We build equipment for a large pool brand that reopens our price every year. Its customers own family pools and want the floor and walls cleaned without standing over the job. They need a robotic wall-climbing pool cleaner. An owner lowers it in by hand, switches it on at the poolside, and later lifts it out and empties it without tools and without turning it over.

It must cover the floor in both directions, climb the walls, scrub as it goes and hold what it picks up when it is lifted out. Runs last two hours in chlorinated or mildly salted water, with storage in the sun between them. It connects to the brand's existing poolside supply, which carries the stop button and stands 3.5 m from the water.

Processes and suppliers are open.

| Need | Target or limit |
|---|---|
| Yearly volume | 20,000 |
| Works cost, without supply | at most €160 |
| Storage space, length × width × height | 490 × 470 × 280 mm |
| Mass out of the water, without cable | at most 9.5 kg |
| Pool | up to 12 m long, 3 m deep |
| Supply | 29 V DC, up to 180 W |
| Protection | IP68 at 3 m |
| Travel speed | at least 10 m/min |
| Scrubbed width | at least 230 mm |
| Water through a clean filter | 16 m³/h |
| Finest grit held | 100 µm |
| Debris | 1 kg wet, at least 2.5 litres |
| Load on the carrying point | 150 N |
| Load when the debris container is lifted full of water | 30 N |
| Pump blades | out of reach of a 12 mm test finger |

---

**What holds it on a wall**

A climbing cleaner has to be nearly weightless in water, pressed to the wall by its own pump, and able to pull. I aim for about 5 N of weight in water. The plastic parts nearly float by themselves, the air in a sealed motor tub carries most of the metal, and four foam blocks close under the top supply the rest. With the foam high, buoyancy acts above the weight and rights the robot. I estimate 8 mm between the two, so 75 N × 8 mm = 0.6 N m.

Four driven wheels would need a gear train over the 323 mm between the axles. Two toothed TPU tracks do that job, each gripping with 45 outer ribs. Each is moulded slightly short and stretched on, so there is no tensioner. The price is that a track that grows cannot be adjusted, only replaced. Whether creep uses up its 3 mm of stretch is to be tested.

**One motor for both tracks**

Steering could come from a motor per track. That means a second large gearmotor with its encoder. End to end, two gearmotors also need 2 × (110.5 + 20) = 261 mm, against 238 mm inside the tub. The pump is there anyway, so I steer with its jet, which takes only a small 25 mm gearmotor, and let one 36 mm gearmotor turn both tracks. The cost target settles it.

The gearmotor gives 1.5 N m at 110 rpm. A 20:20 pair in the tub turns a cross shaft. Outside the seals, a 12-tooth pinion at each end drives a 48-tooth ring inside the front wheel. That gives 27.5 rpm, and 27.5 × 0.437 m = 12 m/min. A slow motor straight on the wheels would send four times the torque through the sealed shaft. The left wheel's ring also drives a second 12-tooth gear, which brings the front brush back to 110 rpm, about 2.5 times track speed at the fins. The rear brush is keyed to the rear wheels. Both brushes are 260 mm long.

I allow 15 N for weight, cable and water drag. That is 15 × 0.0695 = 1.04 N m at the wheels, or 0.26 N m at the shaft. The brush adds about 0.2 N m, and with losses I expect 0.6 N m against 1.5 rated.

The worst case for the shaft is the motor's 2.4 N m peak leaving at one end: 2.4 / 0.0135 = 178 N at the pinion's pitch circle, or 189 N along the line of action. It acts about 22 mm beyond the step to 9 mm, so bending is roughly 59 MPa, which 316 stainless takes, with a yield of about 200 MPa. The 6900 bearing sees some 200 N, far below its static rating of about 1,270 N.

The small gears inside the front wheels are acetal and those wheels HDPE. The motor gear cannot be acetal. On the 8 mm D-shaft the peak pressure at the edge of the flat is 3 × 2400 / (13 × 7) = 79 MPa, above acetal's yield. Both tub gears are therefore sintered steel. The motor mount's eye rides on the cross shaft and keeps their 30 mm distance under load.

**From the floor slot to the jet**

A bag underneath would mean turning the robot over. I use a basket of about 3 litres that lifts out under a hinged lid. Its four panels carry flat 70 µm mesh, about 400 cm² open, so 16 m³/h crosses it at 0.11 m/s. Pleats would add area and cost. A rubber flap in the basket's bottom keeps the debris in. A lip seal round the intake presses on that bottom, and a deck closes the chassis round basket and pump, so the pump draws through the mesh, but for what slips through small gaps, chiefly the basket's 0.5 mm of play in the deck.

At 0.05 bar, 16 m³/h is only 22 W of hydraulic work: much flow and little head. That suits an axial impeller better than a centrifugal wheel. Mine is 70 mm across in a 72 mm shroud, straight on a 75 W brushed motor. It needs an estimated 0.24 N m of the 0.25 rated, so there is no margin to spin it harder. That is too near for an estimate: the torque must be measured.

The motor draws 24 × 4.2 = 101 W and gives 75 W. Over a two-hour run the other 26 W must leave a closed tub. A brass nose lies on the motor's face and stands in the pump's inflow.

Above the impeller an elbow turns 90° each way and faces either side port or the duct to the top outlet. Upward, the jet presses the robot down. Sideways, it pushes about 67 mm ahead of the middle of the tracks' footprint and turns it. At 45° it does some of both. The 25 mm gearmotor gives 0.35 × 55/29 = 0.66 N m at the elbow. A jet of about 10 N rubbing at 40 mm asks for 10 × 0.3 × 0.04 = 0.12 N m.

Guide bars leave 9 mm slots in the elbow, and a comb leaves about 10 mm at the inlet. The slots total at most 5 × 9 × 30.5 = 1,370 mm², against 3,200 mm² at the impeller. This is where the flow suffers.

**Keeping 3 m of water out**

Three metres press about 850 N on the tub's cover, so the cover is ribbed. A leak test at 0.3 bar pushes as hard outward, shared by four screws and four clips. Tub and cover are PP with 30 % glass. Every rotating exit has a twin-lip pressure seal on a stainless shaft. The cross shaft and the pump's shaft, which turn all the time, are hard-chromed there.

The cable ends in a keyed plug on the cover. Inside, one board feeds the motors and sensors through plug-in leads. The drive and sensor leads have slack, so they can be connected with the cover held above the tub.

**Skins, frames and tools**

At 20,000 a year nearly everything is injection moulded. Shell, lid, carrying handle, front cover and side covers are ASA, for the sun. The chassis is PP, and the side brackets that carry the axles are glass-filled PP. The brush tubes are sawn PVC pipe, which needs no mould. Ball bearings, shaft seals, O-rings, motors, sensors, screws and pins are bought.

**Putting it together**

The tub is built and leak-tested first, then lowered into the chassis, its shaft housings sliding down open slots in the flanks. Deck, elbow, pump cover and shell follow from above. One bracket goes on, then both brushes, the other bracket, pinions, wheels, tracks and side covers. Basket and lid come last. To change the front brush, service pulls off the left side cover, takes off that side's track, wheels and gears, and undoes five bracket screws. The rear brush is screwed to both rear wheels, so it needs the right side cover off as well. The shell's screws are reached from below with tracks and brushes in place.

**Against the brief**

- Storage space: met, 439 × 424 × 249 mm.
- Mass: 7.5 kg budgeted. It may come nearer 8.2 kg. Both are under 9.5; to be weighed.
- Pool length: missed if the cable hangs straight down at the far wall. The 18 m cable less 3.5 m leaves 14.5 m. From one end of a 12 m pool, the foot of the far wall is 12.4 m away in a straight line, but 15 m if the floating cable runs along the surface and then straight down. It reaches if the robot draws it 0.6 m aslant on the way down: 11.4 + √(0.6² + 3²) = 14.5 m. A supply halfway along the pool avoids this, but not every garden has room for it there. So the cable must grow to at least 3.5 + 15 = 18.5 m, plus what a far corner adds; the pool's width is to be asked of the buyer.
- Supply: power met. The motors take 101 + 31 + 7 = 139 W, and under heavier load the controller holds the mean current below 6.2 A, or 180 W. The cable's plug for the supply isn't in the model yet; the buyer must give its pattern.
- IP68 at 3 m: to be tested.
- Speed: met, 12 m/min.
- Scrubbed width: met, 260 mm.
- Flow: missed. I estimate 13 m³/h, and the elbow's slots are the largest loss. Before release, elbow and ducts must become taller, with the slots still 9 mm wide; how much is to be tried within the motor's 0.25 N m. Lid and front cover rise with them, for which the storage height leaves 280 − 249 = 31 mm. The model still has all these parts at their present, lower height.
- Grit: the 70 µm mesh holds it; whether the joints of panels and bottom close to 0.1 mm is to be tested.
- Debris: volume met, about 3 litres; the catch of the basket's bottom is to be tested with 1 kg.
- Carrying point: the grip sees about 20 MPa at 150 N, against a yield of about 45 for ASA. The path through shell and screws is to be tested.
- Container lift: the handle's bar sees 18 MPa at 30 N, against a strength of about 70 for PP-GF30; its pins and the bottom's catch are to be tested.
- Test finger: met. From above the elbow's 9 mm slots stop it, and from below, even with the basket out, the comb's gaps of about 10 mm.
- Climbing: to be tested. I estimate 19 N of pressing force, so weight alone needs a friction of 0.3. Each newton of cable drag or debris adds 0.05, and slimy tiles may defeat it. At 8.2 kg it may weigh 12 N in water and need 0.6, so the foam must be matched to the weighed robot.
- Two-hour runs: motor temperature and brush wear are to be tested.
- Pool water and sun: not shown. Chlorine attacks acetal, so gears and rear wheels must be soaked in it under load.
- Both directions: met, the board's bridge reverses the gearmotor and each end has a brush.
- Cost: not costed; parts and assembly must be priced against €160. The single drive motor, brushed motors, flat mesh and PVC pipe serve it. The latch and basket springs are 316, since 304 may stain in salted water.
- Volume: the moulded parts suit 20,000 a year.

Whether the jet turns the robot on a rough floor, and how fast, is also still to be tried: both tracks run at one speed, so they must skid. The jet gives 10 N × 0.067 m = 0.67 N m; the skidding torque has to be worked out, and the side ports moved forward if it is higher.

design.py (build123d, millimetres) builds the pieces and their assembly, and ends with product, the parts list, where each made piece names the folder of its shop programs. Its other words: bodies: what moves as one, the first standing still; joins: how the copies of a body hold; joints: a tree, each at 0 in the pose drawn; stops: copies that meet at the end of a range; couples: gears, screws, belts and cables; rolls: how it runs on the floor; springs: their two ends; cables: drawn only; order: each copy with the way it comes from, and how far; show: about six seconds of the product at work; along: threaded on before the wire is fixed; limbs: a latch, tab or flap that bends as part of its piece; yearly: how many are made in a year; spec: the ratings, loads, sizes and flows of such a product; drives: what moves each axis; tools: tool points with their payload. Part 1 of 3:

FILE: design.py
"""Filtrite wall-climbing pool cleaner. x runs across, the front is -y, the pool floor is z = 0."""
import math
from functools import cache

from build123d import *


DRAFT = 0.6  # least draft of the mouldings
SHUT_OFF = 3.5  # lean of the faces on which one half of a mould slides shut on the other
WALL = 2.5
SLOTTED = 1.8  # far from its round seats, a moulding's sockets and screw holes are so much longer than wide, for the scatter of shrinkage
CORNER_R, ROOT_R = 1.3, 0.8  # inside corners of the mouldings: between walls, and at the roots of ribs
PRESS = 0.1  # a moulded hole is so much smaller than the plastic bush, or the shank of the knurled pin, that it grips
SIDES = (-1, 1)

# Tracks and wheels
FRONT_TEETH, REAR_TEETH, TRACK_TEETH = 40, 21, 90
WHEEL_R, BAND, RIB_H, TOOTH_H = 67.5, 4, 3.5, 4
TRACK_X, TRACK_W, TRACK_TOOTH_W = 167, 38, 30  # inner edge, width, width of the inner teeth
TOOTH_BASE, TOOTH_TIP, TOOTH_PLAY = 6.2, 2.6, 0.5  # flanks of 24 degrees roll clear into the grooves of both wheels
TRACK_STRETCH = 0.5  # the free band lies so far inside the rims: it is 3 mm short and pulls with about 12 N
TRACK_PITCH = 2 * math.pi * (WHEEL_R + BAND / 2) / FRONT_TEETH
REAR_R = REAR_TEETH * TRACK_PITCH / (2 * math.pi) - BAND / 2
AXLES = 323.1  # centre distance at which the 90 teeth close
TRACK_TILT = math.degrees(math.asin((WHEEL_R - REAR_R) / AXLES))
FRONT_AXLE = (-140, WHEEL_R + BAND + RIB_H)  # (y, z), as all axles
REAR_AXLE = (FRONT_AXLE[0] + AXLES * math.cos(math.radians(TRACK_TILT)), REAR_R + BAND + RIB_H)
WHEEL_W, WHEEL_FLANGE, WHEEL_WEB = 37.5, 3, 22  # width, outer flange, where the web begins
RIM_REBATE = 0.8  # depth of the rebate along every second groove
WHEEL_GUIDE, DISC_D, DISC_T, DISC_STEP = 3.5, 42, 4, 1.8  # inner guide walls; the front wheel's retaining disc

# Gearing in the front wheels and in the motor tub
RING_M, RING_TEETH, PINION_TEETH, RING_SHIFT, PINION_W = 2.25, 48, 12, 0.4, 16
PINION_ANGLE = 54  # the drive pinion stands behind and above the wheel's axis, the roller gear opposite
PINION_REACH = RING_M * (RING_TEETH - PINION_TEETH) / 2
SPUR_M, SPUR_TEETH, SPUR_W, SPUR_X, SPUR_PLAY = 1.5, 20, 10, 35, 1
MOTOR_GEAR_HUB, MOTOR_GEAR_BORE = (15, 3), (8.05, 3.03)  # diameter and height; diameter and flat
SHAFT_GEAR_FLANGE, SHAFT_GEAR_HUB, SHAFT_GEAR_BORE = (33, 2), (18, 7), 12.1  # diameter and height of each; the bore slides on the cross shaft
FLAT_ANGLE, MOTOR_ANGLE = 84, -51  # flats and cross hole of the shaft; way from the shaft to the gearmotor
DIVERTER_TEETH, STEER_TEETH = 55, 29  # the pinion makes less than one turn from port to port, so its angle tells the port


def polar(centre, reach, angle):
    return (centre[0] + reach * math.cos(math.radians(angle)), centre[1] + reach * math.sin(math.radians(angle)))


SHAFT_AXLE = polar(FRONT_AXLE, PINION_REACH, PINION_ANGLE)
ROLLER_AXLE = polar(FRONT_AXLE, -PINION_REACH, PINION_ANGLE)
MOTOR_AXLE = polar(SHAFT_AXLE, SPUR_M * SPUR_TEETH, MOTOR_ANGLE)

# Rollers
ROLLER_L, ROLLER_D, TUBE_D, FINS, FIN_SEGMENTS = 260, 85, 50, 16, 19  # as it passes the floor a fin reaches past the tracks, bends and scrubs
FIN_SLIT, FIN_STEP = 1, 2  # from the middle outward each segment is turned on by so many degrees, so a row makes a chevron
TUBE_NOTCH = (6, 4)  # width and straight length of the notch that keys a tube to its adaptor
JOURNAL_D, HEX_AF, BUSH_D = 24, 18, 30
BUSH_X, GEAR_X = 135, 165.5  # where the roller bushes and the gears begin

# Chassis, side brackets and side covers
CHASSIS_X, FLOOR_Z, FLOOR, BRIM_Z, BRIM = 157, 18, 3, 156, 3
BRACKET, BRACKET_RIM, STUB_D, STUB_L, HUB_BORE = 3, 8.5, 24, 40, 30
BRACKET_SCREWS, BRACKET_BOSS = [(-104, 66), (-40, 40), (-40, 95), (108, 36), (108, 70)], 12
SIDE_COVER_X, SIDE_COVER_DEPTH = 206, 6
SIDE_CLIPS, CLIP_TOWER, CLIP_W, CLIP_ROOT = (84, 272), 34, 12, -0.6  # clips along the line of the axles
SIDE_RIB, SIDE_POSTS = 51, (85, 263)  # the two long ribs run so far from the front axle; the posts along them
INTAKE, NECK_Z = (150, 22), 42
SEAL_RIB, SEAL_RIB_H, SEAL_LIP, SEAL_PRESS = 11, 9, 5.5, 1  # the intake seal's rib and lip stand so far round the intake
SKIRT_STUDS = [(x, s * 31) for x in (-78, -26, 26, 78) for s in SIDES]
DRAIN_FOOT, DRAIN_STUDS, DRAIN_STUD_Y = (138.5, 68), (-66, -22, 22, 66), 169  # the 45 degree rear wall
DECK_TOP, TOWER_Z = BRIM_Z + WALL, 192
TOWERS, CORNER_SCREWS = [(s * 150, -88.5) for s in SIDES], [(s * 143, 154) for s in SIDES]  # the shell's screws, reached from below with tracks and brushes on

# Shell: half outlines from the front to the rear, at three heights
RIM_Z, RIM_W, LEDGE_Z, LEDGE_W, SHELL_WALL = 222, 6, 219.5, 11, 3.1
SHELL_ROWS = {
    95: [(0, -202), (58, -199), (110, -189), (150, -170), (177, -132), (190, -75), (190, -15), (184, 47), (177, 104), (167, 150), (150, 182), (122, 200), (72, 208), (0, 211)],
    155: [(0, -184), (55, -182), (105, -173), (142, -156), (167, -123), (178, -73), (178, -15), (174, 45), (168, 100), (159, 145), (143, 175), (117, 193), (70, 201), (0, 204)],
    RIM_Z: [(0, -155), (48, -153), (92, -145), (123, -130), (144, -104), (152, -66), (151, -14), (147, 40), (141, 92), (133, 134), (120, 159), (99, 175), (62, 183), (0, 185)],
}
SKIRT_EDGE = [(-260, 100), (-176, 100, 25), (-138, 155, 30), (-90, 155, 100), (60, 132, 200), (260, 120)]  # lower edge, seen from the side
PORT, PORT_Z, PORT_X, PORT_LEAN, PORT_BARB = (69, 29), 189, 164.6, 21, 2.4  # side port: sleeve, height, seat, its lean, depth of the barbs
PORT_ARM_W, PORT_ARM_L, PORT_SLIT = 8, 13, 1.2  # a barb's springy arm: its width, the depth of its root, the slit round it
CREASE, CREASE_DEPTH = ((88, 95), (112, RIM_Z)), (0.2, 0.6, 1)  # x and z of a front crease; the panel between the two lies back, row by row
INSERT, INSERT_Z, INSERT_Y, INSERT_LEAN = (7, 45), 140, -188.3, 18

# Lid and front cover: y, half width and height of the ridge, foot of its flank, half width at the rim
CROWN_ROWS = [(190, 41, 246, 62, 221.5, 110), (140, 41, 246, 68, 228.5, 124), (90, 41, 246, 71, 232.5, 135), (40, 42, 246, 75, 234.5, 141),
              (-10, 44, 246, 82, 235, 145), (-60, 46, 244.5, 90, 233, 146), (-110, 46, 239, 90, 227, 136), (-160, 46, 226, 90, 222, 110)]
SEAM = [(170, -42), (64, -42, 14), (52.5, -66), (44.5, -92)]  # half of the seam, on to the front of the latch
TONGUE_Y, TAB_X, SCOOP_Z, GAP = -66, 64, 230, 0.5
OUTLET, OUTLET_Y, OUTLET_Z, CELL = (72, 40), 153, 249, 13
LID_HINGE, LATCH_PIVOT, LATCH_SPRING_Z, CATCH_Z = (193, 214), (-84, 232), 223, 216
HINGE_X, LATCH_LUG_X, LUG = 2.2, 20, 4  # inner faces of the lugs, their thickness
KNUCKLES = [HINGE_X + k * (LUG + 0.4) for k in range(7)]  # on each side of the hinge, the lid's and the shell's in turn
DUCT_SCREWS, DUCT_BOSS_Z = [(s * 52, y) for y in (35, 110) for s in SIDES], 222
CABLE_AT, CABLE_D, COLLAR_Z = (61, -106), 10, 214
COLLAR_HOLE, COLLAR_FLATS = 24, 22.4  # the cable's plug passes this hole

# Handle: inner edge, outer edge and height, from the middle to one end
HANDLE_ROWS = [((0, -125), (0, -156), 239), ((36, -124), (44, -154), 239), ((62, -122), (82, -149), 238.5), ((78, -116), (111, -138), 237.5),
               ((87, -107), (127, -119), 236), ((93, -97), (128, -101), 233.5), ((97, -87), (119, -89), 230.5)]
HANDLE_VENT, HANDLE_RIDGE = (46, -145), 0.55  # the ridge runs at this part of the width
HANDLE_SCREWS = [(s * x, y) for x, y in ((108, -114), (95, -130)) for s in SIDES]
HANDLE_RIBS = [*HANDLE_SCREWS, *[(s * x, y) for x, y in ((20, -140), (62, -138)) for s in SIDES]]  # they hold the handle base down
HANDLE_GATE = polar(HANDLE_SCREWS[0], 3, 90)  # on the end of a screw boss

# Motor unit
TUB_Y, TUB_A, TUB_B, TUB_END_R = -80, 122, 74, 50  # an oval of four arcs
TUB_SIDE_R = ((TUB_A - TUB_END_R) ** 2 + TUB_B ** 2 - TUB_END_R ** 2) / (2 * (TUB_B - TUB_END_R))
TUB_FLOOR_Z, TUB_WALL, TUB_RIM_Z, COVER_Z, COVER_TOP, FOOT_Z = 58, 3, 127.6, 130, 133, 145
ARM_X, ARM_D, ARM_BORE, CAP_EAR, NOSE_D, BEARING_X, SEAL_X = 140, 32, 26, 18.5, 27, 146, 155
GLAND_D, GLAND_W, GLAND_LEAD = 28.9, 2.6, 1.4  # an arm's seat for its O-ring 25.5 x 2, behind a lead-in of 20 degrees (ISO 3601-2)
BEARING_BORE, BEARING_D, BEARING_W, WAVE_H = 10, 22, 6, 1.2  # 6900 ball bearings, and the working height of their wave washers
RACE_D, BALL_CIRCLE, BALL_D = 13.8, 15.6, 3.2
BEARING_SEAT, BORING_STOCK = 22.02, 0.6  # the outer rings slide; the mould leaves the seats so much smaller
SHAFT_D, SHAFT_END_D, SHAFT_FLAT, SHAFT_HALF, SHAFT_PIN_X = 12, 9, 3.5, GEAR_X + PINION_W, 51
SHAFT_STEP_X = BEARING_X + BEARING_W + 1  # beyond it the shaft is thinner, so that the bearings pass clear over the seal tracks
SHAFT_LEAD, SHAFT_TAP, SHAFT_PIN_D = (0.8, 2), (4, 12), 3  # lead-in for the seals; M4 and its depth
TUB_GATE_TAB = (11, 21)  # from the middle of the rear lug: the gate lies on this tab, clear of the rim clip
TUB_LEGS = [(s * 92, y) for y in (-92, -58) for s in SIDES]
MOTOR_X, MOUNT_Z, MOUNT_SCREWS = 28, 64, [(55, -91), (55, -75)]
PUMP_AT, PUMP_D, PUMP_L, PUMP_EAR = (0, -46), 63, 95, 39
PUMP_NOSE_D, PUMP_NOSE_H, PUMP_FLANGE_D, PUMP_FLANGE, PUMP_NOSE_BORE = 28.9, 20, 50, 3, 18
PUMP_BEARING_Z, PUMP_SEAL_Z, PUMP_GROOVE = 0.5, 12.5, (25.8, 5.4, 2.6)  # from the motor's face; root, start and width of the O-ring's groove
PUMP_Z, PUMP_COLLAR_Z = COVER_Z - PUMP_FLANGE, 137
STEER_AT, STEER_EAR, STEER_TURN = polar(PUMP_AT, SPUR_M * (DIVERTER_TEETH + STEER_TEETH) / 2, 0), 18, 135
SENSOR_AT, DESICCANT_AT, DESICCANT = (-66, -52), (93, -83), (26, 36)
BOARD_AT, BOARD_SIZE, BOARD_T, BOARD_Z, BOARD_CORNER = (-77, -80), (62, 76), 1.6, 122, 12
BOARD_HOLES = [(x, s * y) for x, y in ((-26, 33), (17, 29)) for s in SIDES]  # on the board, which hangs face down
BOARD_PLUGS = {"supply": (-16, -2), "pump": (-26, 12), "drive": (25, 2), "steering": (-24.5, -16), "sensor": (-5, 32)}  # pin 1 of each

# Pump
IMPELLER_D, IMPELLER_HUB_D, IMPELLER_H, IMPELLER_Z, BLADES = 70, 28, 16, 148, 3
SHROUD_BORE, SHROUD_Z, SHROUD_LEG_R = 72, 149, 47
DIVERTER_Z, DIVERTER_GEAR_W, DIVERTER_TOP = 164, 6, 207
DUCT_Z, DUCT_TOP, JET_W, DUCT_W = 171, 206.5, 52, 72  # underside and top of the ducts, width of the ports and of the lid's duct
PUMP_COVER_LEGS = [(s * x, y) for x, y in ((98, -91), (48, -4)) for s in SIDES]

# Floats, close under the top: the robot is about 5 N heavy in water, and its buoyancy acts 8 mm above its weight and rights it
FLOAT, FLOAT_H, FLOAT_PEG = (64, 84), (27, 17), (10, 14)  # plan; height at the inner and the outer edge; diameter and height of a peg
FLOAT_PEGS = [(-8, s * 18) for s in SIDES]
DUCT_FLOATS, LID_FLOATS = ([Pos(s * x, y, z) * Rot(0, 0, 90 - 90 * s) for s in SIDES] for x, y, z in ((83, -40, DUCT_TOP), (92, 73, 201)))

# Basket
BASKET_Y, BASKET_Z, BASKET, BASKET_TAPER = 73, 38, (232, 116), 1
BASKET_H = DUCT_Z - BASKET_Z
PANEL_LONG, PANEL_SHORT, PANEL_H, PANEL_Z, MESH = 190, 76, 92, 66, 0.5
BAIL_Z, BOTTOM_HINGE, BOTTOM_T, FLAP_Z = 125, (-60.5, 3), 3, 22  # from the basket's lower edge
BAIL_BAR, BAIL_PIN = 12, (4, 12, 7, 2.4)  # depth of the cross bar; an ISO 8746 pin and its head
BASKET_EAR = (105.6, 113.7, -69.6)  # the hinge lugs and their pins, seen from above: their two sides and their front
PANEL_BARB = 24
FLAP_PEGS = [(x, -24) for x in (-60, 0, 60)]
SPRING_SEATS = [(s * 103, t * 44) for s in SIDES for t in SIDES]
SPRING_L = BASKET_Z - BOTTOM_T - FLOOR_Z - FLOOR
LATCH_SPRING_L = 13.5
BASKET_SPRING, LATCH_SPRING = (10, 0.8), (6, 0.5)  # outside diameter, wire

# Drive gearmotor, from its data sheet
DRIVE_GEARMOTOR_D = 36  # gearbox diameter
DRIVE_GEARMOTOR_MOTOR = 35.8  # motor diameter
DRIVE_GEARMOTOR_GEAR = 39.5  # gearbox length, longer with each stage
DRIVE_GEARMOTOR_CAN = 57  # motor length behind it
DRIVE_GEARMOTOR_ENC = 14  # encoder's length behind the motor, without its plug; 0 without one
DRIVE_GEARMOTOR_SHAFT = 8  # shaft diameter
DRIVE_GEARMOTOR_FLAT = 7  # shaft thickness at the flat
DRIVE_GEARMOTOR_CUT = 15  # length of the flat
DRIVE_GEARMOTOR_E = 20  # shaft length from the front face
DRIVE_GEARMOTOR_BOSS = 22  # centring boss diameter
DRIVE_GEARMOTOR_BH = 2.5  # centring boss height
DRIVE_GEARMOTOR_PCD = 28  # bolt circle
DRIVE_GEARMOTOR_N = 4  # tapped holes
DRIVE_GEARMOTOR_MS = 3  # thread of the holes
DRIVE_GEARMOTOR_DEEP = 7  # depth of the holes

PILOT = {2.9: 2.4, 3.5: 2.9, 4.2: 3.5, 4.8: 4}  # cored holes for thread-forming screws, at their mouths
ALONG_X = Location(Plane.YZ)  # local x, y, z are y, z, x
CUT, KEEP = Mode.SUBTRACT, Mode.INTERSECT


# ---------------------------------------------------------------- features and outlines

def tan(angle):
    return math.tan(math.radians(angle))


def peg(d, z0, z1, mode=Mode.ADD, draft=DRAFT):
    """A round boss or pocket at the current locations: d across at z0, narrowing toward z1."""
    base, h = Plane((0, 0, z0), (1, 0, 0), (0, 0, z1 - z0)), abs(z1 - z0)
    add(Solid.make_cone(d / 2, d / 2 - h * tan(draft), h, base) if draft else Solid.make_cylinder(d / 2, h, base), mode=mode)


def hole(d, z0, z1):
    peg(d, z0, z1, CUT, 0)


def oblong(d, stretch, z0, z1, mode=Mode.ADD, draft=DRAFT):
    """A peg that is drawn out along x by stretch."""
    if not stretch:
        return peg(d, z0, z1, mode, draft)
    with BuildSketch() as slot:
        SlotCenterToCenter(stretch, d)
    add(Solid.make_loft([grown(slot.face(), 0, z0).outer_wire(), grown(slot.face(), -abs(z1 - z0) * tan(draft), z1).outer_wire()], True), mode=mode)


def lead_in(d, mouth, way):
    """The chamfer at the mouth of a bore that runs toward way along z."""
    peg(d + 1, mouth, mouth + way * 0.7, CUT, 45)


def pilot(screw, mouth, end, mode=CUT):
    peg(PILOT[screw], mouth, end, mode)


def shape(points, z=0):
    """A polygon at height z; a third number rounds that corner."""
    with BuildSketch() as sketch:
        Polygon(*[p[:2] for p in points], align=None)
        for x, y, r in (p for p in points if len(p) > 2 and p[2]):
            fillet(sketch.vertices().sort_by_distance((x, y, 0))[0], r)
    return Pos(0, 0, z) * sketch.face()


def mirrored(half):
    return [*half, *[(-p[0], *p[1:]) for p in reversed(half) if p[0]]]


def pad(x0, x1, y0, y1, z, r=0):
    return shape([(x0, y0, r), (x1, y0, r), (x1, y1, r), (x0, y1, r)], z)


def bar(x0, x1, y0, y1, z0, z1, mode=Mode.ADD, r=0, draft=DRAFT):
    """A rib, block or pocket at the current locations: its sizes hold at z0, and it narrows toward z1."""
    (x0, x1), (y0, y1), e = sorted((x0, x1)), sorted((y0, y1)), abs(z1 - z0) * tan(draft)
    foot = pad(x0, x1, y0, y1, z0, r)
    if draft:
        add(Solid.make_loft([foot.outer_wire(), pad(x0 + e, x1 - e, y0 + e, y1 - e, z1, r and r - e).outer_wire()], True), mode=mode)
    else:
        add(Solid.extrude(foot, (0, 0, z1 - z0)), mode=mode)


def slab(size, z0, z1, mode=Mode.ADD, r=0, draft=DRAFT, grow=0):
    """A bar about the current locations."""
    bar(-size[0] / 2 - grow, size[0] / 2 + grow, -size[1] / 2 - grow, size[1] / 2 + grow, z0, z1, mode, r, draft)


def prism(face, z0, z1, mode=Mode.ADD):
    add(Solid.extrude(Pos(0, 0, z0) * face, (0, 0, z1 - z0)), mode=mode)


def across(face, x0, x1, mode=Mode.ADD):
    """A side view (y, z), run from x0 to x1."""
    with Locations(ALONG_X):
        prism(face, x0, x1, mode)


def lug(face, x0, x1, root, tip):
    """A side view between x0 and x1, whose flanks draw together from the height of its root to that of its tip."""
    box = face.bounding_box()
    with BuildPart(mode=Mode.PRIVATE) as part:
        across(face, x0, x1)
        bar(x0, x1, box.min.X - 2, box.max.X + 2, root, tip, KEEP)
    add(part.part)


def turned(points, mode=Mode.ADD):
    """A section (radius, z), revolved about the current locations."""
    add(Solid.revolve(Plane.XZ * shape(points), 360, Axis.Z), mode=mode)


def inside_corners(builder, z=None, where=None):
    """The edges of a part at which two faces meet in a sharp inside corner: those at height z, or those whose middle where accepts."""
    part, sides, corners = builder.part, {}, []
    for face in part.faces():
        for edge in face.edges():
            sides.setdefault(edge, []).append(face)
    for edge, faces in sides.items():
        middle = edge @ 0.5
        if len(faces) == 2 and (z is None or abs(middle.Z - z) + abs((edge @ 0).Z - z) < 0.01) and (where is None or where(middle)):
            first, second = (face.normal_at(middle) for face in faces)
            if first.get_angle(second) > 20 and part.is_inside(middle + (first - second) * 0.05):
                corners.append(edge)
    return corners


def rooted(half, z0, z1, r=ROOT_R):
    """Half the section of a rib or boss that stands on a wall at z0 and narrows toward z1, with a radius at its root."""
    under = z0 + math.copysign(0.5, z0 - z1)
    return [(half + r + 0.1, under), (half + r + 0.1, z0), (half, z0, r), (half - abs(z1 - z0) * tan(DRAFT), z1)]


def rib(x0, x1, half, z0, z1):
    """A rib along x at the current locations, with rounded roots; its ends have draft too."""
    with BuildPart(mode=Mode.PRIVATE) as part:
        across(shape(mirrored(rooted(half, z0, z1))), x0, x1)
        bar(x0, x1, -half - 2, half + 2, z0 + math.copysign(0.5, z0 - z1), z1, KEEP)
    add(part.part)


def boss(d, z0, z1, r=ROOT_R):
    """A peg with a rounded root."""
    section = rooted(d / 2, z0, z1, r)
    turned([(0, section[0][1]), *section, (0, z1)])


def grown(face, amount, z=0):
    return Pos(0, 0, z) * (Face(face.outer_wire().offset_2d(amount, Kind.INTERSECTION)) if amount else face)


def seat(face, mouth, end, land=6):
    """A bore for a shaft: it leads in with draft from its mouth, and fits over its last land."""
    knee = end + math.copysign(land, mouth - end)
    prism(face, knee, end, CUT)
    add(Solid.make_loft([grown(face, abs(mouth - knee) * tan(DRAFT), mouth).outer_wire(), grown(face, 0, knee).outer_wire()], True), mode=CUT)


def d_shape(d, flat):
    """A round with one flat, which faces +x."""
    with BuildSketch() as sketch:
        Circle(d / 2)
        with Locations((flat + d / 2, 0)):
            Rectangle(d, d, mode=CUT)
    return sketch.face()


def double_d(d, across_flats):
    """A round with two flats, which face along x."""
    with BuildSketch() as sketch:
        Circle(d / 2)
        Rectangle(across_flats, d + 1, mode=KEEP)
    return sketch.face()


def hexagon(af, r=0):
    with BuildSketch() as sketch:
        RegularPolygon(af / 2, 6, major_radius=False)
        if r:
            fillet(sketch.vertices(), r)
    return sketch.face()


def teardrop(front_r, rear_r):
    """Two circles, an axle distance apart along x, and their tangents."""
    a = math.degrees(math.acos((front_r - rear_r) / AXLES))
    with BuildSketch() as sketch:
        with BuildLine():
            front = ThreePointArc(polar((0, 0), front_r, a), (-front_r, 0), polar((0, 0), front_r, -a))
            rear = ThreePointArc(polar((AXLES, 0), rear_r, -a), (AXLES + rear_r, 0), polar((AXLES, 0), rear_r, a))
            Line(front @ 1, rear @ 0)
            Line(rear @ 1, front @ 0)
        make_face()
    return sketch.face()


def gear(module, teeth, z=0, thin=0.0, shift=0.0, tip=None, root=None):
    """An involute outline at height z, 20 degrees, a tooth on +x; each flank stands back by thin."""
    pitch, angle = module * teeth / 2, math.radians(20)
    base, tip, root = pitch * math.cos(angle), (tip or pitch + module) - thin, (root or pitch - 1.25 * module) - thin
    involute = lambda a: math.tan(a) - a
    half = lambda r: math.degrees(module * (math.pi / 4 + shift * math.tan(angle)) / pitch - thin / base + involute(angle) - involute(math.acos(min(base / r, 1))))
    radii, step, edges = [root + (tip - root) * k / 4 for k in range(5)], 360 / teeth, []
    for a in (step * k for k in range(teeth)):
        at = lambda r, b: Vector(*polar((0, 0), r, a + b), z)
        edges += [Edge.make_spline([at(r, -half(r)) for r in radii]), Edge.make_line(at(tip, -half(tip)), at(tip, half(tip))),
                  Edge.make_spline([at(r, half(r)) for r in reversed(radii)]), Edge.make_line(at(root, half(root)), at(root, step - half(root)))]
    return Face(Wire(edges))


def honeycomb(size, z0, z1, web=1.4):
    """Cuts hexagonal cells through what lies between z0 and z1, inside a rounded window."""
    with BuildSketch() as cells:
        with Locations([(CELL * math.sqrt(0.75) * i, CELL * (j + i % 2 / 2)) for i in range(-3, 4) for j in range(-2, 3)]):
            RegularPolygon((CELL - web) / 2, 6, major_radius=False)
        RectangleRounded(*size, 6, mode=KEEP)
    extrude([Pos(0, 0, z0) * f for f in cells.faces() if f.area > 12], amount=z1 - z0, dir=(0, 0, 1), mode=CUT)


def outline(half, z, inset=0.0):
    """A smooth closed outline at height z through mirrored points, set in by inset."""
    points = [Vector(x, y, z) for x, y in mirrored(half)]
    curve = lambda through: Edge.make_spline(through, periodic=True, parameters=list(range(len(through) + 1)))
    if inset:
        line = curve(points)
        points = [p + line.tangent_at(p).rotate(Axis.Z, 90) * inset for p in points]
    return Face(Wire([curve(points)]))


def rim(inset):
    return outline(SHELL_ROWS[RIM_Z], 0, inset)


def on_axle(side, axle, x, angle=0):
    """A place on an axle, local z pointing out of that side and local x at angle from +y toward +z."""
    return Location(Plane((side * x, *axle), (0, math.cos(math.radians(angle)), math.sin(math.radians(angle))), (side, 0, 0)))


def facing(point, way):
    return Location(Plane(point, z_dir=way))


# ---------------------------------------------------------------- shell, covers and handle

@cache
def shell_body(inset=0.0):
    with BuildPart() as body:
        loft([outline(half, z, inset) for z, half in SHELL_ROWS.items()])
    return body.part


def below_skirt(lift=0.0):
    return shape([(SKIRT_EDGE[0][0], 0), *[(p[0], p[1] + lift, *p[2:]) for p in SKIRT_EDGE], (SKIRT_EDGE[-1][0], 0)])


def port_place(side):
    return Location(Plane((side * PORT_X, PUMP_AT[1], PORT_Z), (0, side, 0), (side, 0, 0)))


INSERT_PLACE = Location(Plane((0, INSERT_Y, INSERT_Z), (1, 0, 0), (0, -1, 0)))


def leaning(size, lean, z0, z1, mode=Mode.ADD, r=0, grow=0):
    """A plate in a wall that leans back by lean; its edges run along z, from z0 to z1 off the seat."""
    face = pad(-size[0] / 2 - grow, size[0] / 2 + grow, *[s * (size[1] / 2 + grow) / math.cos(math.radians(lean)) for s in SIDES], 0, r)
    prism(Rot(-lean, 0, 0) * face, z0, z1, mode)


def shell_openings(mode, out=14):
    """The holes and seats of the side ports and of the front insert."""
    with Locations([port_place(s) for s in SIDES]):
        slab(PORT, -12, out, mode, 6.2, 0, grow=0.2)
        leaning(PORT, PORT_LEAN, -ROOT_R, out, mode, 6.2 + ROOT_R / 2, grow=0.2 + ROOT_R / 2)  # clears the radius under the port's flange
        leaning(PORT, PORT_LEAN, 0, out, mode, 8, grow=4.2)
    with Locations(INSERT_PLACE):
        slab(INSERT, -12, out, mode, 2, 0)
        leaning(INSERT, INSERT_LEAN, 0, out, mode, 3, grow=1.7)


def make_shell():
    ledge_under, screw_seats = LEDGE_Z - 2, ((TOWERS, TOWER_Z), (CORNER_SCREWS, DECK_TOP))
    with BuildPart() as room:
        add(shell_body(SHELL_WALL))
        split(bisect_by=Plane.XY.offset(ledge_under), keep=Keep.BOTTOM)
        fillet(room.edges().group_by(Axis.Z)[-1], CORNER_R)
        for places, seat_z in screw_seats:  # bosses for the chassis screws
            with Locations(places):
                peg(9.4, seat_z + 40, seat_z, CUT)
        for side in SIDES:  # corner plates under the handle
            prism(shape([(side * x, y) for x, y in ((88, -165), (88, -124), (102, -104), (160, -104), (160, -165))]), LEDGE_Z - 4, RIM_Z, CUT)
    with BuildPart() as shell:
        add(shell_body())
        fillet(shell.edges().group_by(Axis.Z)[-1], 1.5)
        add(room.part, mode=CUT)
        across(below_skirt(), -200, 200, CUT)
        with BuildPart(mode=CUT):  # the front panel, between two creases that fade toward the hem
            (low_x, low_z), (high_x, high_z) = CREASE
            add(Solid.extrude(Plane.XZ.offset(120) * shape(mirrored([(low_x, low_z + 1), (high_x, high_z)])), (0, -100, 0)))
            loft([outline(half, z, depth) for (z, half), depth in zip(SHELL_ROWS.items(), CREASE_DEPTH)], mode=CUT)
        prism(rim(RIM_W), LEDGE_Z, RIM_Z + 1, CUT)
        bar(-TAB_X, TAB_X, 160, 200, LEDGE_Z, RIM_Z + 1, CUT, draft=0)
        prism((rim(RIM_W - 0.6) & pad(-110, 110, 166, 200, 0)).face(), LEDGE_Z, RIM_Z + 1, CUT)  # room for the lid's swing
        with BuildPart(mode=CUT):
            prism(rim(LEDGE_W), LEDGE_Z - 5, RIM_Z)
            bar(-87, 87, -143, -120, LEDGE_Z - 5, RIM_Z, r=10, draft=0)
            for side in SIDES:
                prism(shape([(side * x, y) for x, y in ((88.5, -165), (88.5, -124.2), (102.3, -104.5), (160, -104.5), (160, -165))]), LEDGE_Z - 6, RIM_Z + 1, CUT)
        with BuildPart():  # hinge lugs
            with Locations([(s * (x + LUG / 2), 0) for s in SIDES for x in KNUCKLES[1::2]]):
                bar(-LUG / 2, LUG / 2, 182, LID_HINGE[0] + 4.5, LID_HINGE[1] + 4.5, 170, draft=-DRAFT)
            across(shape([(180, 160), (200, 160), (200, LID_HINGE[1] - 1), (LID_HINGE[0] + 1, LID_HINGE[1] + 5), (180, LID_HINGE[1] + 5)]), -40, 40, KEEP)
            add(shell_body(SHELL_WALL / 2), mode=CUT)
        with Locations(ALONG_X * Pos(*LID_HINGE)):
            hole(4.3, -40, 40)
        shell_openings(CUT)
        with BuildPart(mode=CUT):
            for places, seat_z in screw_seats:
                with Locations(places):
                    pilot(4.2, seat_z, seat_z + 22, Mode.ADD)
            add(shell_body(2.1), mode=KEEP)
        with Locations(HANDLE_SCREWS):
            hole(4.6, LEDGE_Z - 5, RIM_Z)
        with Locations(HANDLE_GATE):  # a pocket takes the vestige of the handle's gate
            hole(4, LEDGE_Z - 1, RIM_Z)
    return shell.part


def port_mouth(mode):
    slab(PORT, 12, -14, mode, 4.5, grow=-1.7)


def port_slit():
    """The U round a barb's arm, seen along x; its top leans with the flange."""
    arm, beside, bridge = PORT_ARM_W / 2, PORT_ARM_W / 2 + PORT_SLIT, PORT_BARB - PORT_SLIT
    top = lambda y, depth, r=0: (y, -depth - y * tan(PORT_LEAN), r)
    end = lambda y: (y, -PORT_ARM_L, 0.5)
    return shape([top(-beside, bridge, ROOT_R), top(beside, bridge, ROOT_R), end(beside), end(arm), top(arm, PORT_BARB), top(-arm, PORT_BARB), end(-arm), end(-beside)])


def make_side_port():
    with BuildPart() as port:
        slab(PORT, 8, -37, r=6)
        split(bisect_by=Plane((0, 0, 1), z_dir=(0, tan(PORT_LEAN), 1)), keep=Keep.BOTTOM)
        leaning(PORT, PORT_LEAN, 0, 2.4, r=8, grow=4)
        fillet(inside_corners(port), ROOT_R)
        for side in SIDES:  # barbs behind the shell's wall
            rise = PORT_ARM_W / 2 * tan(PORT_LEAN)
            add(Solid.extrude(Plane.XZ.offset(PORT_ARM_W / 2) * shape([(side * (PORT[0] / 2 + x), rise - PORT_BARB - z) for x, z in ((-1, 0), (0.8, 0), (0.75, 0.8), (-1, 6))]), (0, PORT_ARM_W, -2 * rise)))
            with Locations(ALONG_X):
                add(Solid.make_loft([grown(port_slit(), x * tan(DRAFT), side * (PORT[0] / 2 - WALL + x)).outer_wire() for x in (0, 4)], True), mode=CUT)
        port_mouth(CUT)
        slab(PORT, -38, -17, CUT, 4, grow=-2.2)
        fillet(inside_corners(port, -14) + inside_corners(port, -17), ROOT_R / 2)
        honeycomb((PORT[0] - 6, PORT[1] - 6), -18, -13)
    return port.part


def make_front_insert():
    with BuildPart() as insert:
        leaning(INSERT, INSERT_LEAN, 0, 1.6, r=3, grow=1.5)
        with BuildPart():
            slab(INSERT, -12, 12, r=2, draft=0, grow=-0.05)
            leaning((20, 60), INSERT_LEAN, -2, 0.5, KEEP)
        with BuildPart(mode=CUT):
            slab(INSERT, -12, 12, r=0.8, draft=0, grow=-1.2)
            leaning((20, 60), INSERT_LEAN, -3, 0, KEEP)
    return insert.part


@cache
def crown(drop=0.0):
    """The arched top that lid and front cover share, with its ridge."""
    sections = []
    for y, top_x, top_z, foot_x, foot_z, rim_x in CROWN_ROWS:
        fall, run, flank = foot_z - RIM_Z - 0.8, (165 - foot_x) / (rim_x - foot_x), foot_x - top_x
        slope, shoulder = fall / 2 / (rim_x - foot_x), top_z - 1.2
        half = [[(top_x, shoulder), (top_x + 0.35 * flank, shoulder - 0.25 * (shoulder - foot_z)), (foot_x - 0.4 * flank, foot_z + 0.4 * flank * slope), (foot_x, foot_z)],
                [(foot_x, foot_z), ((foot_x + 165) / 2, foot_z - fall * run / 4), (165, foot_z - fall * (run + run * run) / 2)]]
        half.append([half[-1][-1], (165, 170)])
        curves = [[(-top_x, shoulder), (0, top_z + 1.2), (top_x, shoulder)], *half, [(165, 170), (-165, 170)], *[[(-x, z) for x, z in reversed(c)] for c in reversed(half)]]
        sections.append(Face(Wire([Edge.make_bezier(*[(x, y, z - drop) for x, z in c]) for c in curves])))
    with BuildPart() as body:
        loft(sections)
    return body.part


@cache
def lid_body(inset=0.0):
    scoop = lambda rear_x, rear_y, side_y, side_x, z, r: shape(mirrored([(side_x + inset, -110), (side_x + inset, side_y, 15), (rear_x + inset, rear_y + 0.5 * inset, r)]), z - inset)
    bezel = lambda grow, z, r: pad(-OUTLET[0] / 2 - grow, OUTLET[0] / 2 + grow, OUTLET_Y - OUTLET[1] / 2 - grow, OUTLET_Y + OUTLET[1] / 2 + grow, z, r)
    with BuildPart() as body:
        add(crown(inset))
        across(shape([(173 - inset, 255), (179 - inset, RIM_Z + 3 - inset), (200, RIM_Z - 1 - inset), (200, 255)]), -170, 170, CUT)
        loft([bezel(9.5 - inset, 215 - inset, 14 - inset), bezel(5 - inset, OUTLET_Z - inset, 10 - inset)], ruled=True)
        loft([scoop(30, -42, -56, 36, SCOOP_Z, 8), scoop(33, -5, -40, 45, 250, 12)], ruled=True, mode=CUT)
    return body.part


def make_lid():
    with BuildSketch() as plan:
        add(rim(RIM_W + GAP))
        add(rim(0) & pad(GAP - TAB_X, TAB_X - GAP, 160, 200, 0))
        add(shape(mirrored([*[(p[0] - GAP, p[1] + GAP, *p[2:]) for p in SEAM[:-1]][::-1], (SEAM[0][0] - GAP, 200)])), mode=KEEP)
    hinge_y, hinge_z = LID_HINGE
    pivot_y, pivot_z = LATCH_PIVOT
    hinge_lug = lambda heel: shape([(hinge_y + y, hinge_z + z, r) for y, z, r in (
        (-22, 7, 0), (-5.5, 7, 0), (-4, -4.1, 3.8), (1, -4.1, 0), (9, heel, 0), (9, 0.6, 0), (-1.5, 16, 0), (-13.5, 29, 0), (-22, 29, 0))])
    with BuildPart() as lid:
        add(lid_body())
        add(lid_body(WALL), mode=CUT)
        prism(plan.face(), LEDGE_Z, OUTLET_Z + 1, KEEP)
        with BuildPart():  # under the skin: rim, screw bosses, the duct's end wall and the spring's wall
            prism(plan.face(), LEDGE_Z, OUTLET_Z)
            prism(rim(RIM_W + GAP + WALL), LEDGE_Z - 1, OUTLET_Z + 1, CUT)
            bar(-TAB_X, TAB_X, 160, 200, LEDGE_Z - 1, OUTLET_Z + 1, CUT, draft=0)
            with Locations(DUCT_SCREWS):
                peg(8.8, OUTLET_Z, DUCT_BOSS_Z)
            bar(-DUCT_W / 2 - WALL, DUCT_W / 2 + WALL, -4.4, -2, OUTLET_Z, DUCT_TOP + 2)
            bar(-28, 28, TONGUE_Y + GAP - 0.07, TONGUE_Y + 3, SCOOP_Z, LATCH_SPRING_Z - 4.5)
            add(lid_body(WALL / 2), mode=KEEP)
        fillet(inside_corners(lid, where=lambda p: abs(p.X) < 1 and abs(p.Y + 3) < 2), CORNER_R)
        with BuildPart():  # hinge lugs, whose heels follow the bow of the shell's back
            for x in KNUCKLES[::2]:
                for side in SIDES:
                    for tip in (hinge_z - 5, hinge_z + 30):
                        lug(hinge_lug(-0.35 - (x + LUG / 2) ** 2 / 2100), side * x, side * (x + LUG), hinge_z, tip)
            lug(shape([(175, 245), (179.9, 245), (182.9, 222.5), (175, 222.5)]), -KNUCKLES[-1] - 2, KNUCKLES[-1] + 2, 222, 246)  # the wall between them is 4 thick
            with BuildPart(mode=CUT):
                add(lid_body(WALL / 2))
                bar(-50, 50, 160, 180, 200, OUTLET_Z, KEEP, draft=0)
        for side in SIDES:  # the latch's lugs
            lug(shape([(TONGUE_Y + 2, pivot_z - 4.5), (TONGUE_Y + 1.8, pivot_z + 8.5), (TONGUE_Y - 5, pivot_z + 8.5), (pivot_y + 4, pivot_z + 4.5), (pivot_y - 4.3, pivot_z + 4.5, 3), (pivot_y - 4.5, pivot_z - 4.5, 1)]),
                side * LATCH_LUG_X, side * (LATCH_LUG_X + LUG), pivot_z - 5, pivot_z + 9)
        with Locations(facing((0, TONGUE_Y + GAP, LATCH_SPRING_Z), (0, -1, 0))):
            peg(4.4, -1, 5.4)
        with Locations(ALONG_X * Pos(*LID_HINGE)):
            hole(4 - PRESS, -40, 40)
        with Locations(ALONG_X * Pos(*LATCH_PIVOT)):
            hole(3.25, -30, 30)
        with Locations((0, OUTLET_Y)):
            slab(OUTLET, OUTLET_Z + 1, OUTLET_Z - 4, CUT, 6, 0)
        with BuildPart(mode=CUT):
            with Locations(DUCT_SCREWS):
                pilot(4.2, DUCT_BOSS_Z, OUTLET_Z, Mode.ADD)
            add(crown(2), mode=KEEP)
    return lid.part


def make_outlet_grille():
    with BuildPart() as grille:
        slab(OUTLET, 0, 3, r=7.4, draft=0, grow=2.3)
        honeycomb(OUTLET, -1, 4)
    return grille.part


def float_pegs():
    with Locations(FLOAT_PEGS):
        peg(FLOAT_PEG[0], 0, FLOAT_PEG[1])
        peg(FLOAT_PEG[0] - 3.8, FLOAT_PEG[1], 0, CUT)


def make_lid_duct():  # closes the basket and leads the jet to the outlet
    top, front, rear = OUTLET_Z - WALL - 3, BASKET_Y - BASKET[1] / 2 - 1, BASKET_Y + BASKET[1] / 2 + 1
    side_view = lambda inset: shape([(-20, DUCT_Z + inset), (rear - 0.5 * inset, DUCT_Z + inset), (168 - inset, 217 + 0.3 * inset), (175.3 - inset, top + inset), (-20, top + inset)])
    with BuildPart() as duct:
        bar(-DUCT_W / 2 - WALL - 0.4, DUCT_W / 2 + WALL + 0.4, -10, 176, DUCT_Z, top, r=8)
        across(side_view(0), -50, 50, KEEP)
        with BuildPart(mode=CUT):
            bar(-DUCT_W / 2 - 0.5, DUCT_W / 2 + 0.5, -20, 173.5, top + 1, DUCT_Z, r=6)
            across(side_view(WALL), -50, 50, KEEP)
        fillet(inside_corners(duct, where=lambda p: p.Z < 218), CORNER_R)
        across(shape([(-25, DUCT_Z - 1), (front, DUCT_Z - 1), (front, DUCT_Z + 0.5), (-1.5, DUCT_TOP + 1), (-1.2, top - 1.6), (OUTLET_Y - 19, top - 1.6), (OUTLET_Y - 15, top + 1), (-25, top + 1)]), -50, 50, CUT)
        bar(-BASKET[0] / 2 - 1, BASKET[0] / 2 + 1, front, rear, DUCT_Z, DUCT_Z + WALL, r=7, draft=0)
        for side in SIDES:
            for y in sorted({y for _, y in DUCT_SCREWS}):
                with BuildPart():
                    bar(side * (DUCT_W / 2 + 1), side * 112, y - 1, y + 1, DUCT_Z + 1, DUCT_Z + 14)
        with Locations(DUCT_SCREWS):
            peg(14.5, DUCT_Z, DUCT_BOSS_Z)
            peg(10, DUCT_Z, DUCT_BOSS_Z - WALL, CUT)
            hole(4.6, DUCT_Z, DUCT_BOSS_Z)
        with Locations(LID_FLOATS):
            post = DUCT_Z - LID_FLOATS[0].position.Z
            with Locations(FLOAT_PEGS):
                peg(16, post, 0)
                peg(11.4, post, -WALL, CUT)
        fillet(inside_corners(duct, where=lambda p: abs(p.X) > DUCT_W / 2 + 1 and p.Y < rear - 1 and p.Z > DUCT_Z + 2 and abs(p.Z - DUCT_Z - 14) > 0.1), CORNER_R)
        with Locations(LID_FLOATS):
            float_pegs()
    return duct.part


def make_latch():
    rear, front, under = TONGUE_Y - LATCH_PIVOT[0], SEAM[-1][1] + 2.8 - LATCH_PIVOT[0], 8.5
    catch = CATCH_Z - 0.2 - LATCH_PIVOT[1]
    with BuildPart() as latch:
        prism(shape(mirrored([(SEAM[-1][0] - 0.3, front, 2), (SEAM[-2][0] - 1.2, rear, 1)])), under, under + 3)
        fillet(latch.edges().group_by(Axis.Z)[-1], 0.8)
        lug(shape([(2, under), (2, catch), (-1.5, catch), (-1.5, catch - 0.6), (2.2, catch - 4), (4.75, catch - 4), (5.15, under)]), -18, 18, under + 1, catch - 5)  # hook
        fillet(inside_corners(latch, under), CORNER_R)
        for side in SIDES:
            lug(shape([(-4.5, under), (-4.2, -4.5, 4), (4.2, -4.5, 4), (9, under)]), side * (LATCH_LUG_X + LUG + 0.15), side * (LATCH_LUG_X + LUG + 3.4), under + 1, -5)
        fillet(inside_corners(latch, under), 0.6)
        with Locations(facing((0, 5, LATCH_SPRING_Z - LATCH_PIVOT[1]), (0, 1, 0))):
            peg(4.4, -1, 5.4)
        with Locations(ALONG_X):
            hole(3 - PRESS, -30, 30)
    return latch.part


def handle_edges(inset):
    """Inner and outer edge and height at each station of the handle, from end to end."""
    rows = [((-a[0], a[1]), (-b[0], b[1]), z) for a, b, z in reversed(HANDLE_ROWS[1:])] + HANDLE_ROWS
    out = []
    for k, (a, b, z) in enumerate(rows):
        a, b = Vector(a), Vector(b)
        way, end = (b - a).normalized() * inset, Vector(0, -inset * (k in (0, len(rows) - 1)))
        out.append((a + way + end, b - way + end, z - inset))
    return out


def handle_plan(inset):
    rows = handle_edges(inset)
    inner, outer = (Edge.make_spline([row[k] for row in rows], parameters=list(range(len(rows)))) for k in (0, 1))
    return Face(Wire([inner, Edge.make_line(inner @ 1, outer @ 1), outer, Edge.make_line(outer @ 0, inner @ 0)]))


@cache
def handle_body(inset=0.0):
    sections = []
    for a, b, top in handle_edges(inset):
        foot, lean = RIM_Z - bool(inset), 0.5 * (top + inset == HANDLE_ROWS[-1][2])  # the two ends lean, for draft
        at = lambda t, h: a + (b - a) * t + Vector(0, -lean * h, foot + (top - foot) * h)
        ridge = at(HANDLE_RIDGE, 1.02)
        sections.append(Face(Wire([Edge.make_bezier(at(0, 0), at(0.01, 0.8), at(0.06, 0.92), ridge), Edge.make_bezier(ridge, at(0.94, 0.82), at(0.99, 0.72), at(1, 0)), Edge.make_line(at(1, 0), at(0, 0))])))
    with BuildPart() as body:
        loft(sections)
    return body.part


def make_handle():
    with BuildPart() as handle:
        add(handle_body())
        add(handle_body(2.8), mode=CUT)
        with BuildPart():  # screw bosses and ribs
            with Locations(HANDLE_SCREWS):
                peg(8.8, 245, RIM_Z + 0.5)
            with Locations(HANDLE_RIBS):
                slab((1.8, 13), 245, RIM_Z + WALL)
            add(handle_body(1.4), mode=KEEP)
        with Locations(HANDLE_SCREWS):
            peg(8.1, RIM_Z + 1, LEDGE_Z)
        with BuildPart(mode=CUT):
            with Locations(HANDLE_SCREWS):
                pilot(4.2, LEDGE_Z, 245, Mode.ADD)
            add(handle_body(2.2), mode=KEEP)
        with Locations(HANDLE_SCREWS):
            pilot(4.2, LEDGE_Z, RIM_Z)
        with Locations([(s * HANDLE_VENT[0], HANDLE_VENT[1]) for s in SIDES]):
            peg(5.5, 245, RIM_Z, CUT)
    return handle.part


def make_handle_base():  # closes the grip from below
    with BuildPart() as base:
        prism(handle_plan(4), 0, WALL)
        with Locations(HANDLE_SCREWS):
            hole(8.6, 0, WALL)
        with Locations([(s * 30, -133) for s in SIDES]):
            hole(4, 0, WALL)
    return base.part


@cache
def cover_body(inset=0.0):
    bowl = lambda x, front, rear, bow, z, r: shape(mirrored([(x + inset, front - inset, r + inset), (x + inset, rear + bow + inset, 9 + inset), (44, rear + inset, 60)]), z - inset)
    with BuildPart() as body:
        add(crown(inset))
        with BuildPart(mode=CUT) as recess:
            loft([bowl(66, -137, -112, 2, 190, 11), bowl(101, -142, -94, 12, 248, 28)], ruled=True)
            fillet(recess.edges().group_by(Axis.Z)[0], CORNER_R + inset)
            with Locations(CABLE_AT):
                peg(35 - 2 * inset, 180, COLLAR_Z - inset, CUT, 2)
                peg(35.5 + 2 * inset, 250, COLLAR_Z - inset, draft=2)
        loft([Pos(0, 0, RIM_Z - inset) * handle_plan(-GAP - inset), Pos(0, 0, 250) * handle_plan(-GAP - inset - 0.6)], ruled=True, mode=CUT)
    return body.part


def make_front_cover():
    with BuildSketch() as plan:
        add(rim(RIM_W + GAP))
        add(shape(mirrored([*SEAM[::-1], (SEAM[0][0], 200)])), mode=CUT)
    notch_x, bar_y = SEAM[-1][0], LATCH_PIVOT[0] + 1.5
    with BuildPart() as cover:
        add(cover_body())
        add(cover_body(WALL), mode=CUT)
        prism(plan.face(), 180, OUTLET_Z, KEEP)
        with BuildPart():  # rim, and the two hangers of the latch's catch
            prism(plan.face(), LEDGE_Z, OUTLET_Z)
            prism(rim(RIM_W + GAP + WALL), LEDGE_Z - 1, OUTLET_Z + 1, CUT)
            bar(-170, 170, -170, -104, LEDGE_Z - 1, OUTLET_Z + 1, CUT, draft=0)
            for side in SIDES:
                bar(side * notch_x, side * (notch_x + 4.5), bar_y - 5.6, bar_y + 1.1, OUTLET_Z, CATCH_Z)
            bar(-notch_x - 1.3, notch_x + 1.3, bar_y - 7, bar_y + 2, OUTLET_Z, CATCH_Z, CUT)
            add(crown(WALL / 2), mode=KEEP)
        bar(-notch_x - 3, notch_x + 3, bar_y - 4.5, bar_y, CATCH_Z + 8.5, CATCH_Z)
        fillet(inside_corners(cover, LEDGE_Z, lambda p: p.Y < -130) + inside_corners(cover, COLLAR_Z - WALL), 0.6)  # under the hand recess and the collar
        with Locations(CABLE_AT):
            prism(double_d(COLLAR_HOLE, COLLAR_FLATS), COLLAR_Z - 3, COLLAR_Z + 1, CUT)
        with Locations(HANDLE_SCREWS):
            hole(8.4, LEDGE_Z - 1, RIM_Z + 1)
        with Locations([(s * 30, -124) for s in SIDES]):  # drains of the hand recess
            hole(6, 186, 191)
    return cover.part


# ---------------------------------------------------------------- chassis and running gear

def chassis_plan(z, side, end, knee):
    """The chassis from above, set in by side along its flanks, by end at front and rear, by knee where the corners begin."""
    return shape(mirrored([(70, -175 + end, 40), (128 - 0.4 * end, -160 + end, 25), (CHASSIS_X - side, -131 + knee), (CHASSIS_X - side, 132 - knee), (111 - 0.4 * end, 178 - end, 30)]), z)


@cache
def chassis_body(part=0.0):
    """The outside of the tub at 0, its inside at 1."""
    arch, top = 46, BRIM_Z + (part > 0)
    corner = (ROLLER_AXLE[0] + arch * tan(40), ROLLER_AXLE[1] + arch)
    side_view = shape([(-210, 180), (-210, corner[1]), (*corner, arch), (corner[0] + (corner[1] - FLOOR_Z) * tan(10), FLOOR_Z, 8),
                       (DRAIN_FOOT[0] - 1.5, FLOOR_Z, 8), (*DRAIN_FOOT, 8), (DRAIN_FOOT[0] + 70, DRAIN_FOOT[1] + 70), (DRAIN_FOOT[0] + 70, 180)])
    with BuildPart() as body:
        loft([chassis_plan(FLOOR_Z - 1, 3.9 * part, 2.8 + 2.8 * part, 2.8 + 1.4 * part), chassis_plan(top, 2.4 * part, 2.8 * part, 1.4 * part)], ruled=True)
        across(grown(side_view, -FLOOR * part) if part else side_view, -170, 170, KEEP)
    return body.part


def nose_slot():
    """Down these slots the motor unit's arm caps slide to their seats."""
    half, top, seat_z = NOSE_D / 2 + 0.3, BRIM_Z + 4, SHAFT_AXLE[1] - NOSE_D / 2 - 0.3
    return Pos(SHAFT_AXLE[0], 0) * shape(mirrored([(half, seat_z, 13), (half + 0.7, top)]))

def make_chassis():
    floor = FLOOR_Z + FLOOR
    with BuildPart() as chassis:
        extrude(section(shell_body(SHELL_WALL + 0.4), Plane.XY.offset(BRIM_Z), mode=Mode.PRIVATE), amount=BRIM, dir=(0, 0, -1))
        for side in SIDES:  # draft for the side slides
            add(Solid.extrude(Plane.XZ.offset(-210) * shape([(side * CHASSIS_X, BRIM_Z - BRIM), (side * 187, BRIM_Z - BRIM + 30 * tan(DRAFT)), (side * 187, 140), (side * CHASSIS_X, 140)]), (0, -420, 0)), mode=CUT)
        add(chassis_body())
        add(chassis_body(1), mode=CUT)
        across(nose_slot(), -190, 190, CUT)
        for x, y in TOWERS:  # a channel in each flank leads the driver up to a tower
            with Locations(Pos(x, y) * Rot(0, 0, 180 * (x < 0))):
                bar(-9.4, CHASSIS_X - abs(x) - 0.2, -9.2, 9.2, FLOOR_Z + 1, BRIM_Z)
                peg(14.6, BRIM_Z, TOWER_Z)
                bar(-6.8, 10, -6.6, 6.6, FLOOR_Z, BRIM_Z - BRIM, CUT)
                peg(9.8, BRIM_Z - BRIM, TOWER_Z - BRIM, CUT)
                hole(4.6, BRIM_Z, TOWER_Z)
        with BuildPart():  # guides of the basket, with a lead-in
            with Locations((0, BASKET_Y)):
                for a, b in ((a, b) for a in SIDES for b in SIDES):
                    bar(a * (BASKET[0] / 2 - 1.3), a * CHASSIS_X, b * 38 - 1.4, b * 38 + 1.4, floor - 1, 62)
                    bar(a * 60 - 1.4, a * 60 + 1.4, b * (BASKET[1] / 2 - 1.6), b * (BASKET[1] / 2 + 8), floor - 1, 62)
                slab(BASKET, 63, 50, CUT, draft=25, grow=3.6)
            add(chassis_body(0.5), mode=KEEP)
        with Locations([on_axle(s, p, CHASSIS_X) for s in SIDES for p in BRACKET_SCREWS]):
            peg(9, 0, BRACKET_BOSS)
            pilot(4.2, BRACKET_BOSS, 0)
        with Locations((0, BASKET_Y)):
            slab(INTAKE, floor - 1, floor + SEAL_RIB_H, r=SEAL_RIB + 3, grow=SEAL_RIB)  # carries the intake seal
            slab(INTAKE, floor + SEAL_RIB_H, floor, CUT, SEAL_RIB + 1, grow=SEAL_RIB - 2)
            slab(INTAKE, floor - 1, NECK_Z, r=5.5, grow=WALL + 0.3)
            slab(INTAKE, FLOOR_Z, NECK_Z, CUT, 3, grow=0.3)
            with Locations(SPRING_SEATS):
                peg(BASKET_SPRING[0] - 2 * BASKET_SPRING[1] + 0.3, floor - 1, floor + 4)
                peg(4.2, FLOOR_Z, floor + 1.5, CUT)
            with Locations(SKIRT_STUDS):
                hole(4, FLOOR_Z, floor)
        for x, y in TUB_LEGS:  # the left sockets locate the motor unit, the right ones are slots
            with Locations((x, y)):
                stretch = SLOTTED * (x > 0)
                oblong(14, stretch, floor - 1, floor + 3)
                oblong(10.3, stretch, floor + 3, floor, CUT)
                oblong(4.6, stretch, FLOOR_Z, floor, CUT, 0)
        with Locations((0, 154.5)):  # drain grid
            with GridLocations(15, 0, 10, 1):
                slab((11, 15), 60, 110, CUT, 2, 0)
        with Locations([(x, DRAIN_STUD_Y) for x in DRAIN_STUDS]):
            hole(4, 80, 112)
        with Locations(CORNER_SCREWS):
            hole(4.6, BRIM_Z - BRIM - 1, BRIM_Z)
    return chassis.part


def make_intake_skirt():
    size = (INTAKE[0] + 40, INTAKE[1] + 56)
    with BuildPart() as skirt:
        slab(size, -2, -13, r=4, draft=1)
        slab(size, -13, -2, CUT, 2.6, 1, grow=-1.6)
        with GridLocations(size[0] / 8, 0, 7, 1):
            slab((1.6, 100), -13, -4, CUT, draft=1)
        slab(size, -2, 0, r=4, draft=0)
        slab(size, -2, 0, CUT, 2, 0, grow=-13)
        with Locations(SKIRT_STUDS):
            turned([(0, 0), (2, 0), (2, FLOOR), (2.7, FLOOR), (2.7, FLOOR + 0.6), (1, FLOOR + 3.5), (0, FLOOR + 3.5)])
    return skirt.part


def make_intake_seal():
    """Stretched over its rib on the chassis floor. Its lip leans toward the intake, so that the filter's pressure drop presses it harder on the basket."""
    lip = SPRING_L + SEAL_PRESS
    ring_at = lambda grow, z: pad(-INTAKE[0] / 2 - grow, INTAKE[0] / 2 + grow, -INTAKE[1] / 2 - grow, INTAKE[1] / 2 + grow, z, grow + 3)
    with BuildPart() as seal:
        loft([ring_at(SEAL_RIB + 1.7, 0), ring_at(SEAL_RIB + 1.5, SEAL_RIB_H + 1), ring_at(SEAL_LIP + 1.3, lip)], ruled=True)
        loft([ring_at(SEAL_RIB - 0.3, 0), ring_at(SEAL_RIB - 0.4, SEAL_RIB_H + 0.5), ring_at(SEAL_LIP, lip)], ruled=True, mode=CUT)
    return seal.part


def make_drain_flap():  # lies under the 45 degree wall; its origin is on the line of its studs
    through = FLOOR * math.sqrt(2)
    with BuildPart() as flap:
        across(shape([(5, 5), (-26, -26), (-26, -28.2), (5, 2.8)]), -80, 80)
        with Locations([(x, 0) for x in DRAIN_STUDS]):
            with BuildPart(mode=Mode.PRIVATE) as stud:
                turned([(0, -4), (2, -4), (2, through + 2), (2.7, through + 2.7), (1, through + 6), (0, through + 6)])
                split(bisect_by=Plane((0, 0, -1), z_dir=(0, -1, 1)))
            add(stud.part)
    return flap.part


def make_float():  # closed-cell foam; its top follows the lid's
    with BuildPart() as block:
        slab(FLOAT, 0, FLOAT_H[0], r=5, draft=1)
        split(bisect_by=Plane((0, 0, sum(FLOAT_H) / 2), z_dir=(FLOAT_H[0] - FLOAT_H[1], 0, FLOAT[0])), keep=Keep.BOTTOM)
        with Locations(FLOAT_PEGS):
            peg(FLOAT_PEG[0] - 0.5, 0, FLOAT_PEG[1] + 1, CUT)
    return block.part


AXLE_LINE = Pos(*FRONT_AXLE) * Rot(0, 0, -TRACK_TILT)  # in a side view: from the front axle to the rear one


def make_right_bracket():
    """Carries both axles of one side; x and y are the robot's y and z."""
    plate = AXLE_LINE * teardrop(WHEEL_R - 1, REAR_R - 1)
    with BuildPart() as bracket:
        loft([plate, grown(plate, -0.1, BRACKET_RIM)], ruled=True)
        loft([grown(plate, -2.6, BRACKET), grown(plate, -2.5, BRACKET_RIM)], ruled=True, mode=CUT)
        fillet(inside_corners(bracket, BRACKET), CORNER_R)
        bar(SHAFT_AXLE[0] - 15, SHAFT_AXLE[0] + 17, 120, BRIM_Z - BRIM - 0.5, 0, BRACKET, r=2, draft=0)  # closes the chassis' slot
        prism(shape([(-163, 160), (-163, 113, 4), (-153, 113, 4), (-130, 148), (-130, 160)]), 0, BRACKET_RIM, CUT)  # room for the shell's corner
        with Locations(AXLE_LINE):
            for s in SIDES:
                with Locations(Pos(75, s * 14)):
                    rib(0, 228, 1, BRACKET, BRACKET_RIM)
            with Locations([(u, 0) for u in SIDE_CLIPS]):
                boss(24, BRACKET, CLIP_TOWER, CORNER_R)
                peg(19, 0, CLIP_TOWER - WALL, CUT)
                slab((4.4, CLIP_W + 0.2), CLIP_TOWER - WALL, CLIP_TOWER, CUT, draft=0)
        with Locations(FRONT_AXLE):
            peg(STUB_D, 0, STUB_L)
            peg(STUB_D - 6.4, 0, STUB_L - 3, CUT)
            peg(9.6, STUB_L - 2, STUB_L - 17)
            pilot(4.8, STUB_L, STUB_L - 17)
            with PolarLocations(STUB_D / 2, 4):  # grooves for the lugs of bush and disc
                slab((3.6, 4.2), STUB_L, BRACKET, CUT)
        with Locations(ROLLER_AXLE, REAR_AXLE):
            boss(BUSH_D + 6, 0, BUSH_X + WALL - CHASSIS_X, CORNER_R)
            boss(BUSH_D + 6, BRACKET, GEAR_X - 0.5 - CHASSIS_X, CORNER_R)
            peg(BUSH_D + 0.3, BUSH_X + WALL - CHASSIS_X, BRACKET_RIM, CUT)
            lead_in(BUSH_D + 0.3, BUSH_X + WALL - CHASSIS_X, 1)
        with Locations(SHAFT_AXLE):
            hole(NOSE_D + 0.2, 0, BRACKET_RIM)
            lead_in(NOSE_D + 0.2, 0, 1)
        for y, z in BRACKET_SCREWS:  # the three front cups, near the gears, locate it; the two rear ones are slots
            with Locations((y, z)):
                stretch = SLOTTED * (y > 0)
                if stretch:
                    oblong(14, stretch, 0, BRACKET_BOSS + WALL)
                else:
                    boss(14, BRACKET, BRACKET_BOSS + WALL, CORNER_R)
                oblong(9.3, stretch, 0, BRACKET_BOSS, CUT)
                oblong(4.6, stretch, 0, BRACKET_BOSS + WALL, CUT, 0)
    return bracket.part


def make_left_bracket():
    with BuildPart() as bracket:
        add(mirror(make_right_bracket(), Plane.YZ, mode=Mode.PRIVATE))
    return bracket.part


# The side cover's clips: place of the arm's face, the way its barb points, thickness, z of the edge that it catches, and barb
COVER_CLIPS = [*[(u + way * 2.1, way, 2.4, CHASSIS_X + CLIP_TOWER - WALL - SIDE_COVER_X, 0.9) for u, way in zip(SIDE_CLIPS, SIDES)],
               *[(-way * (DISC_D / 2 + 0.1), way, 1.3, CHASSIS_X + STUB_L + DISC_STEP - SIDE_COVER_X, 0.6) for way in SIDES]]
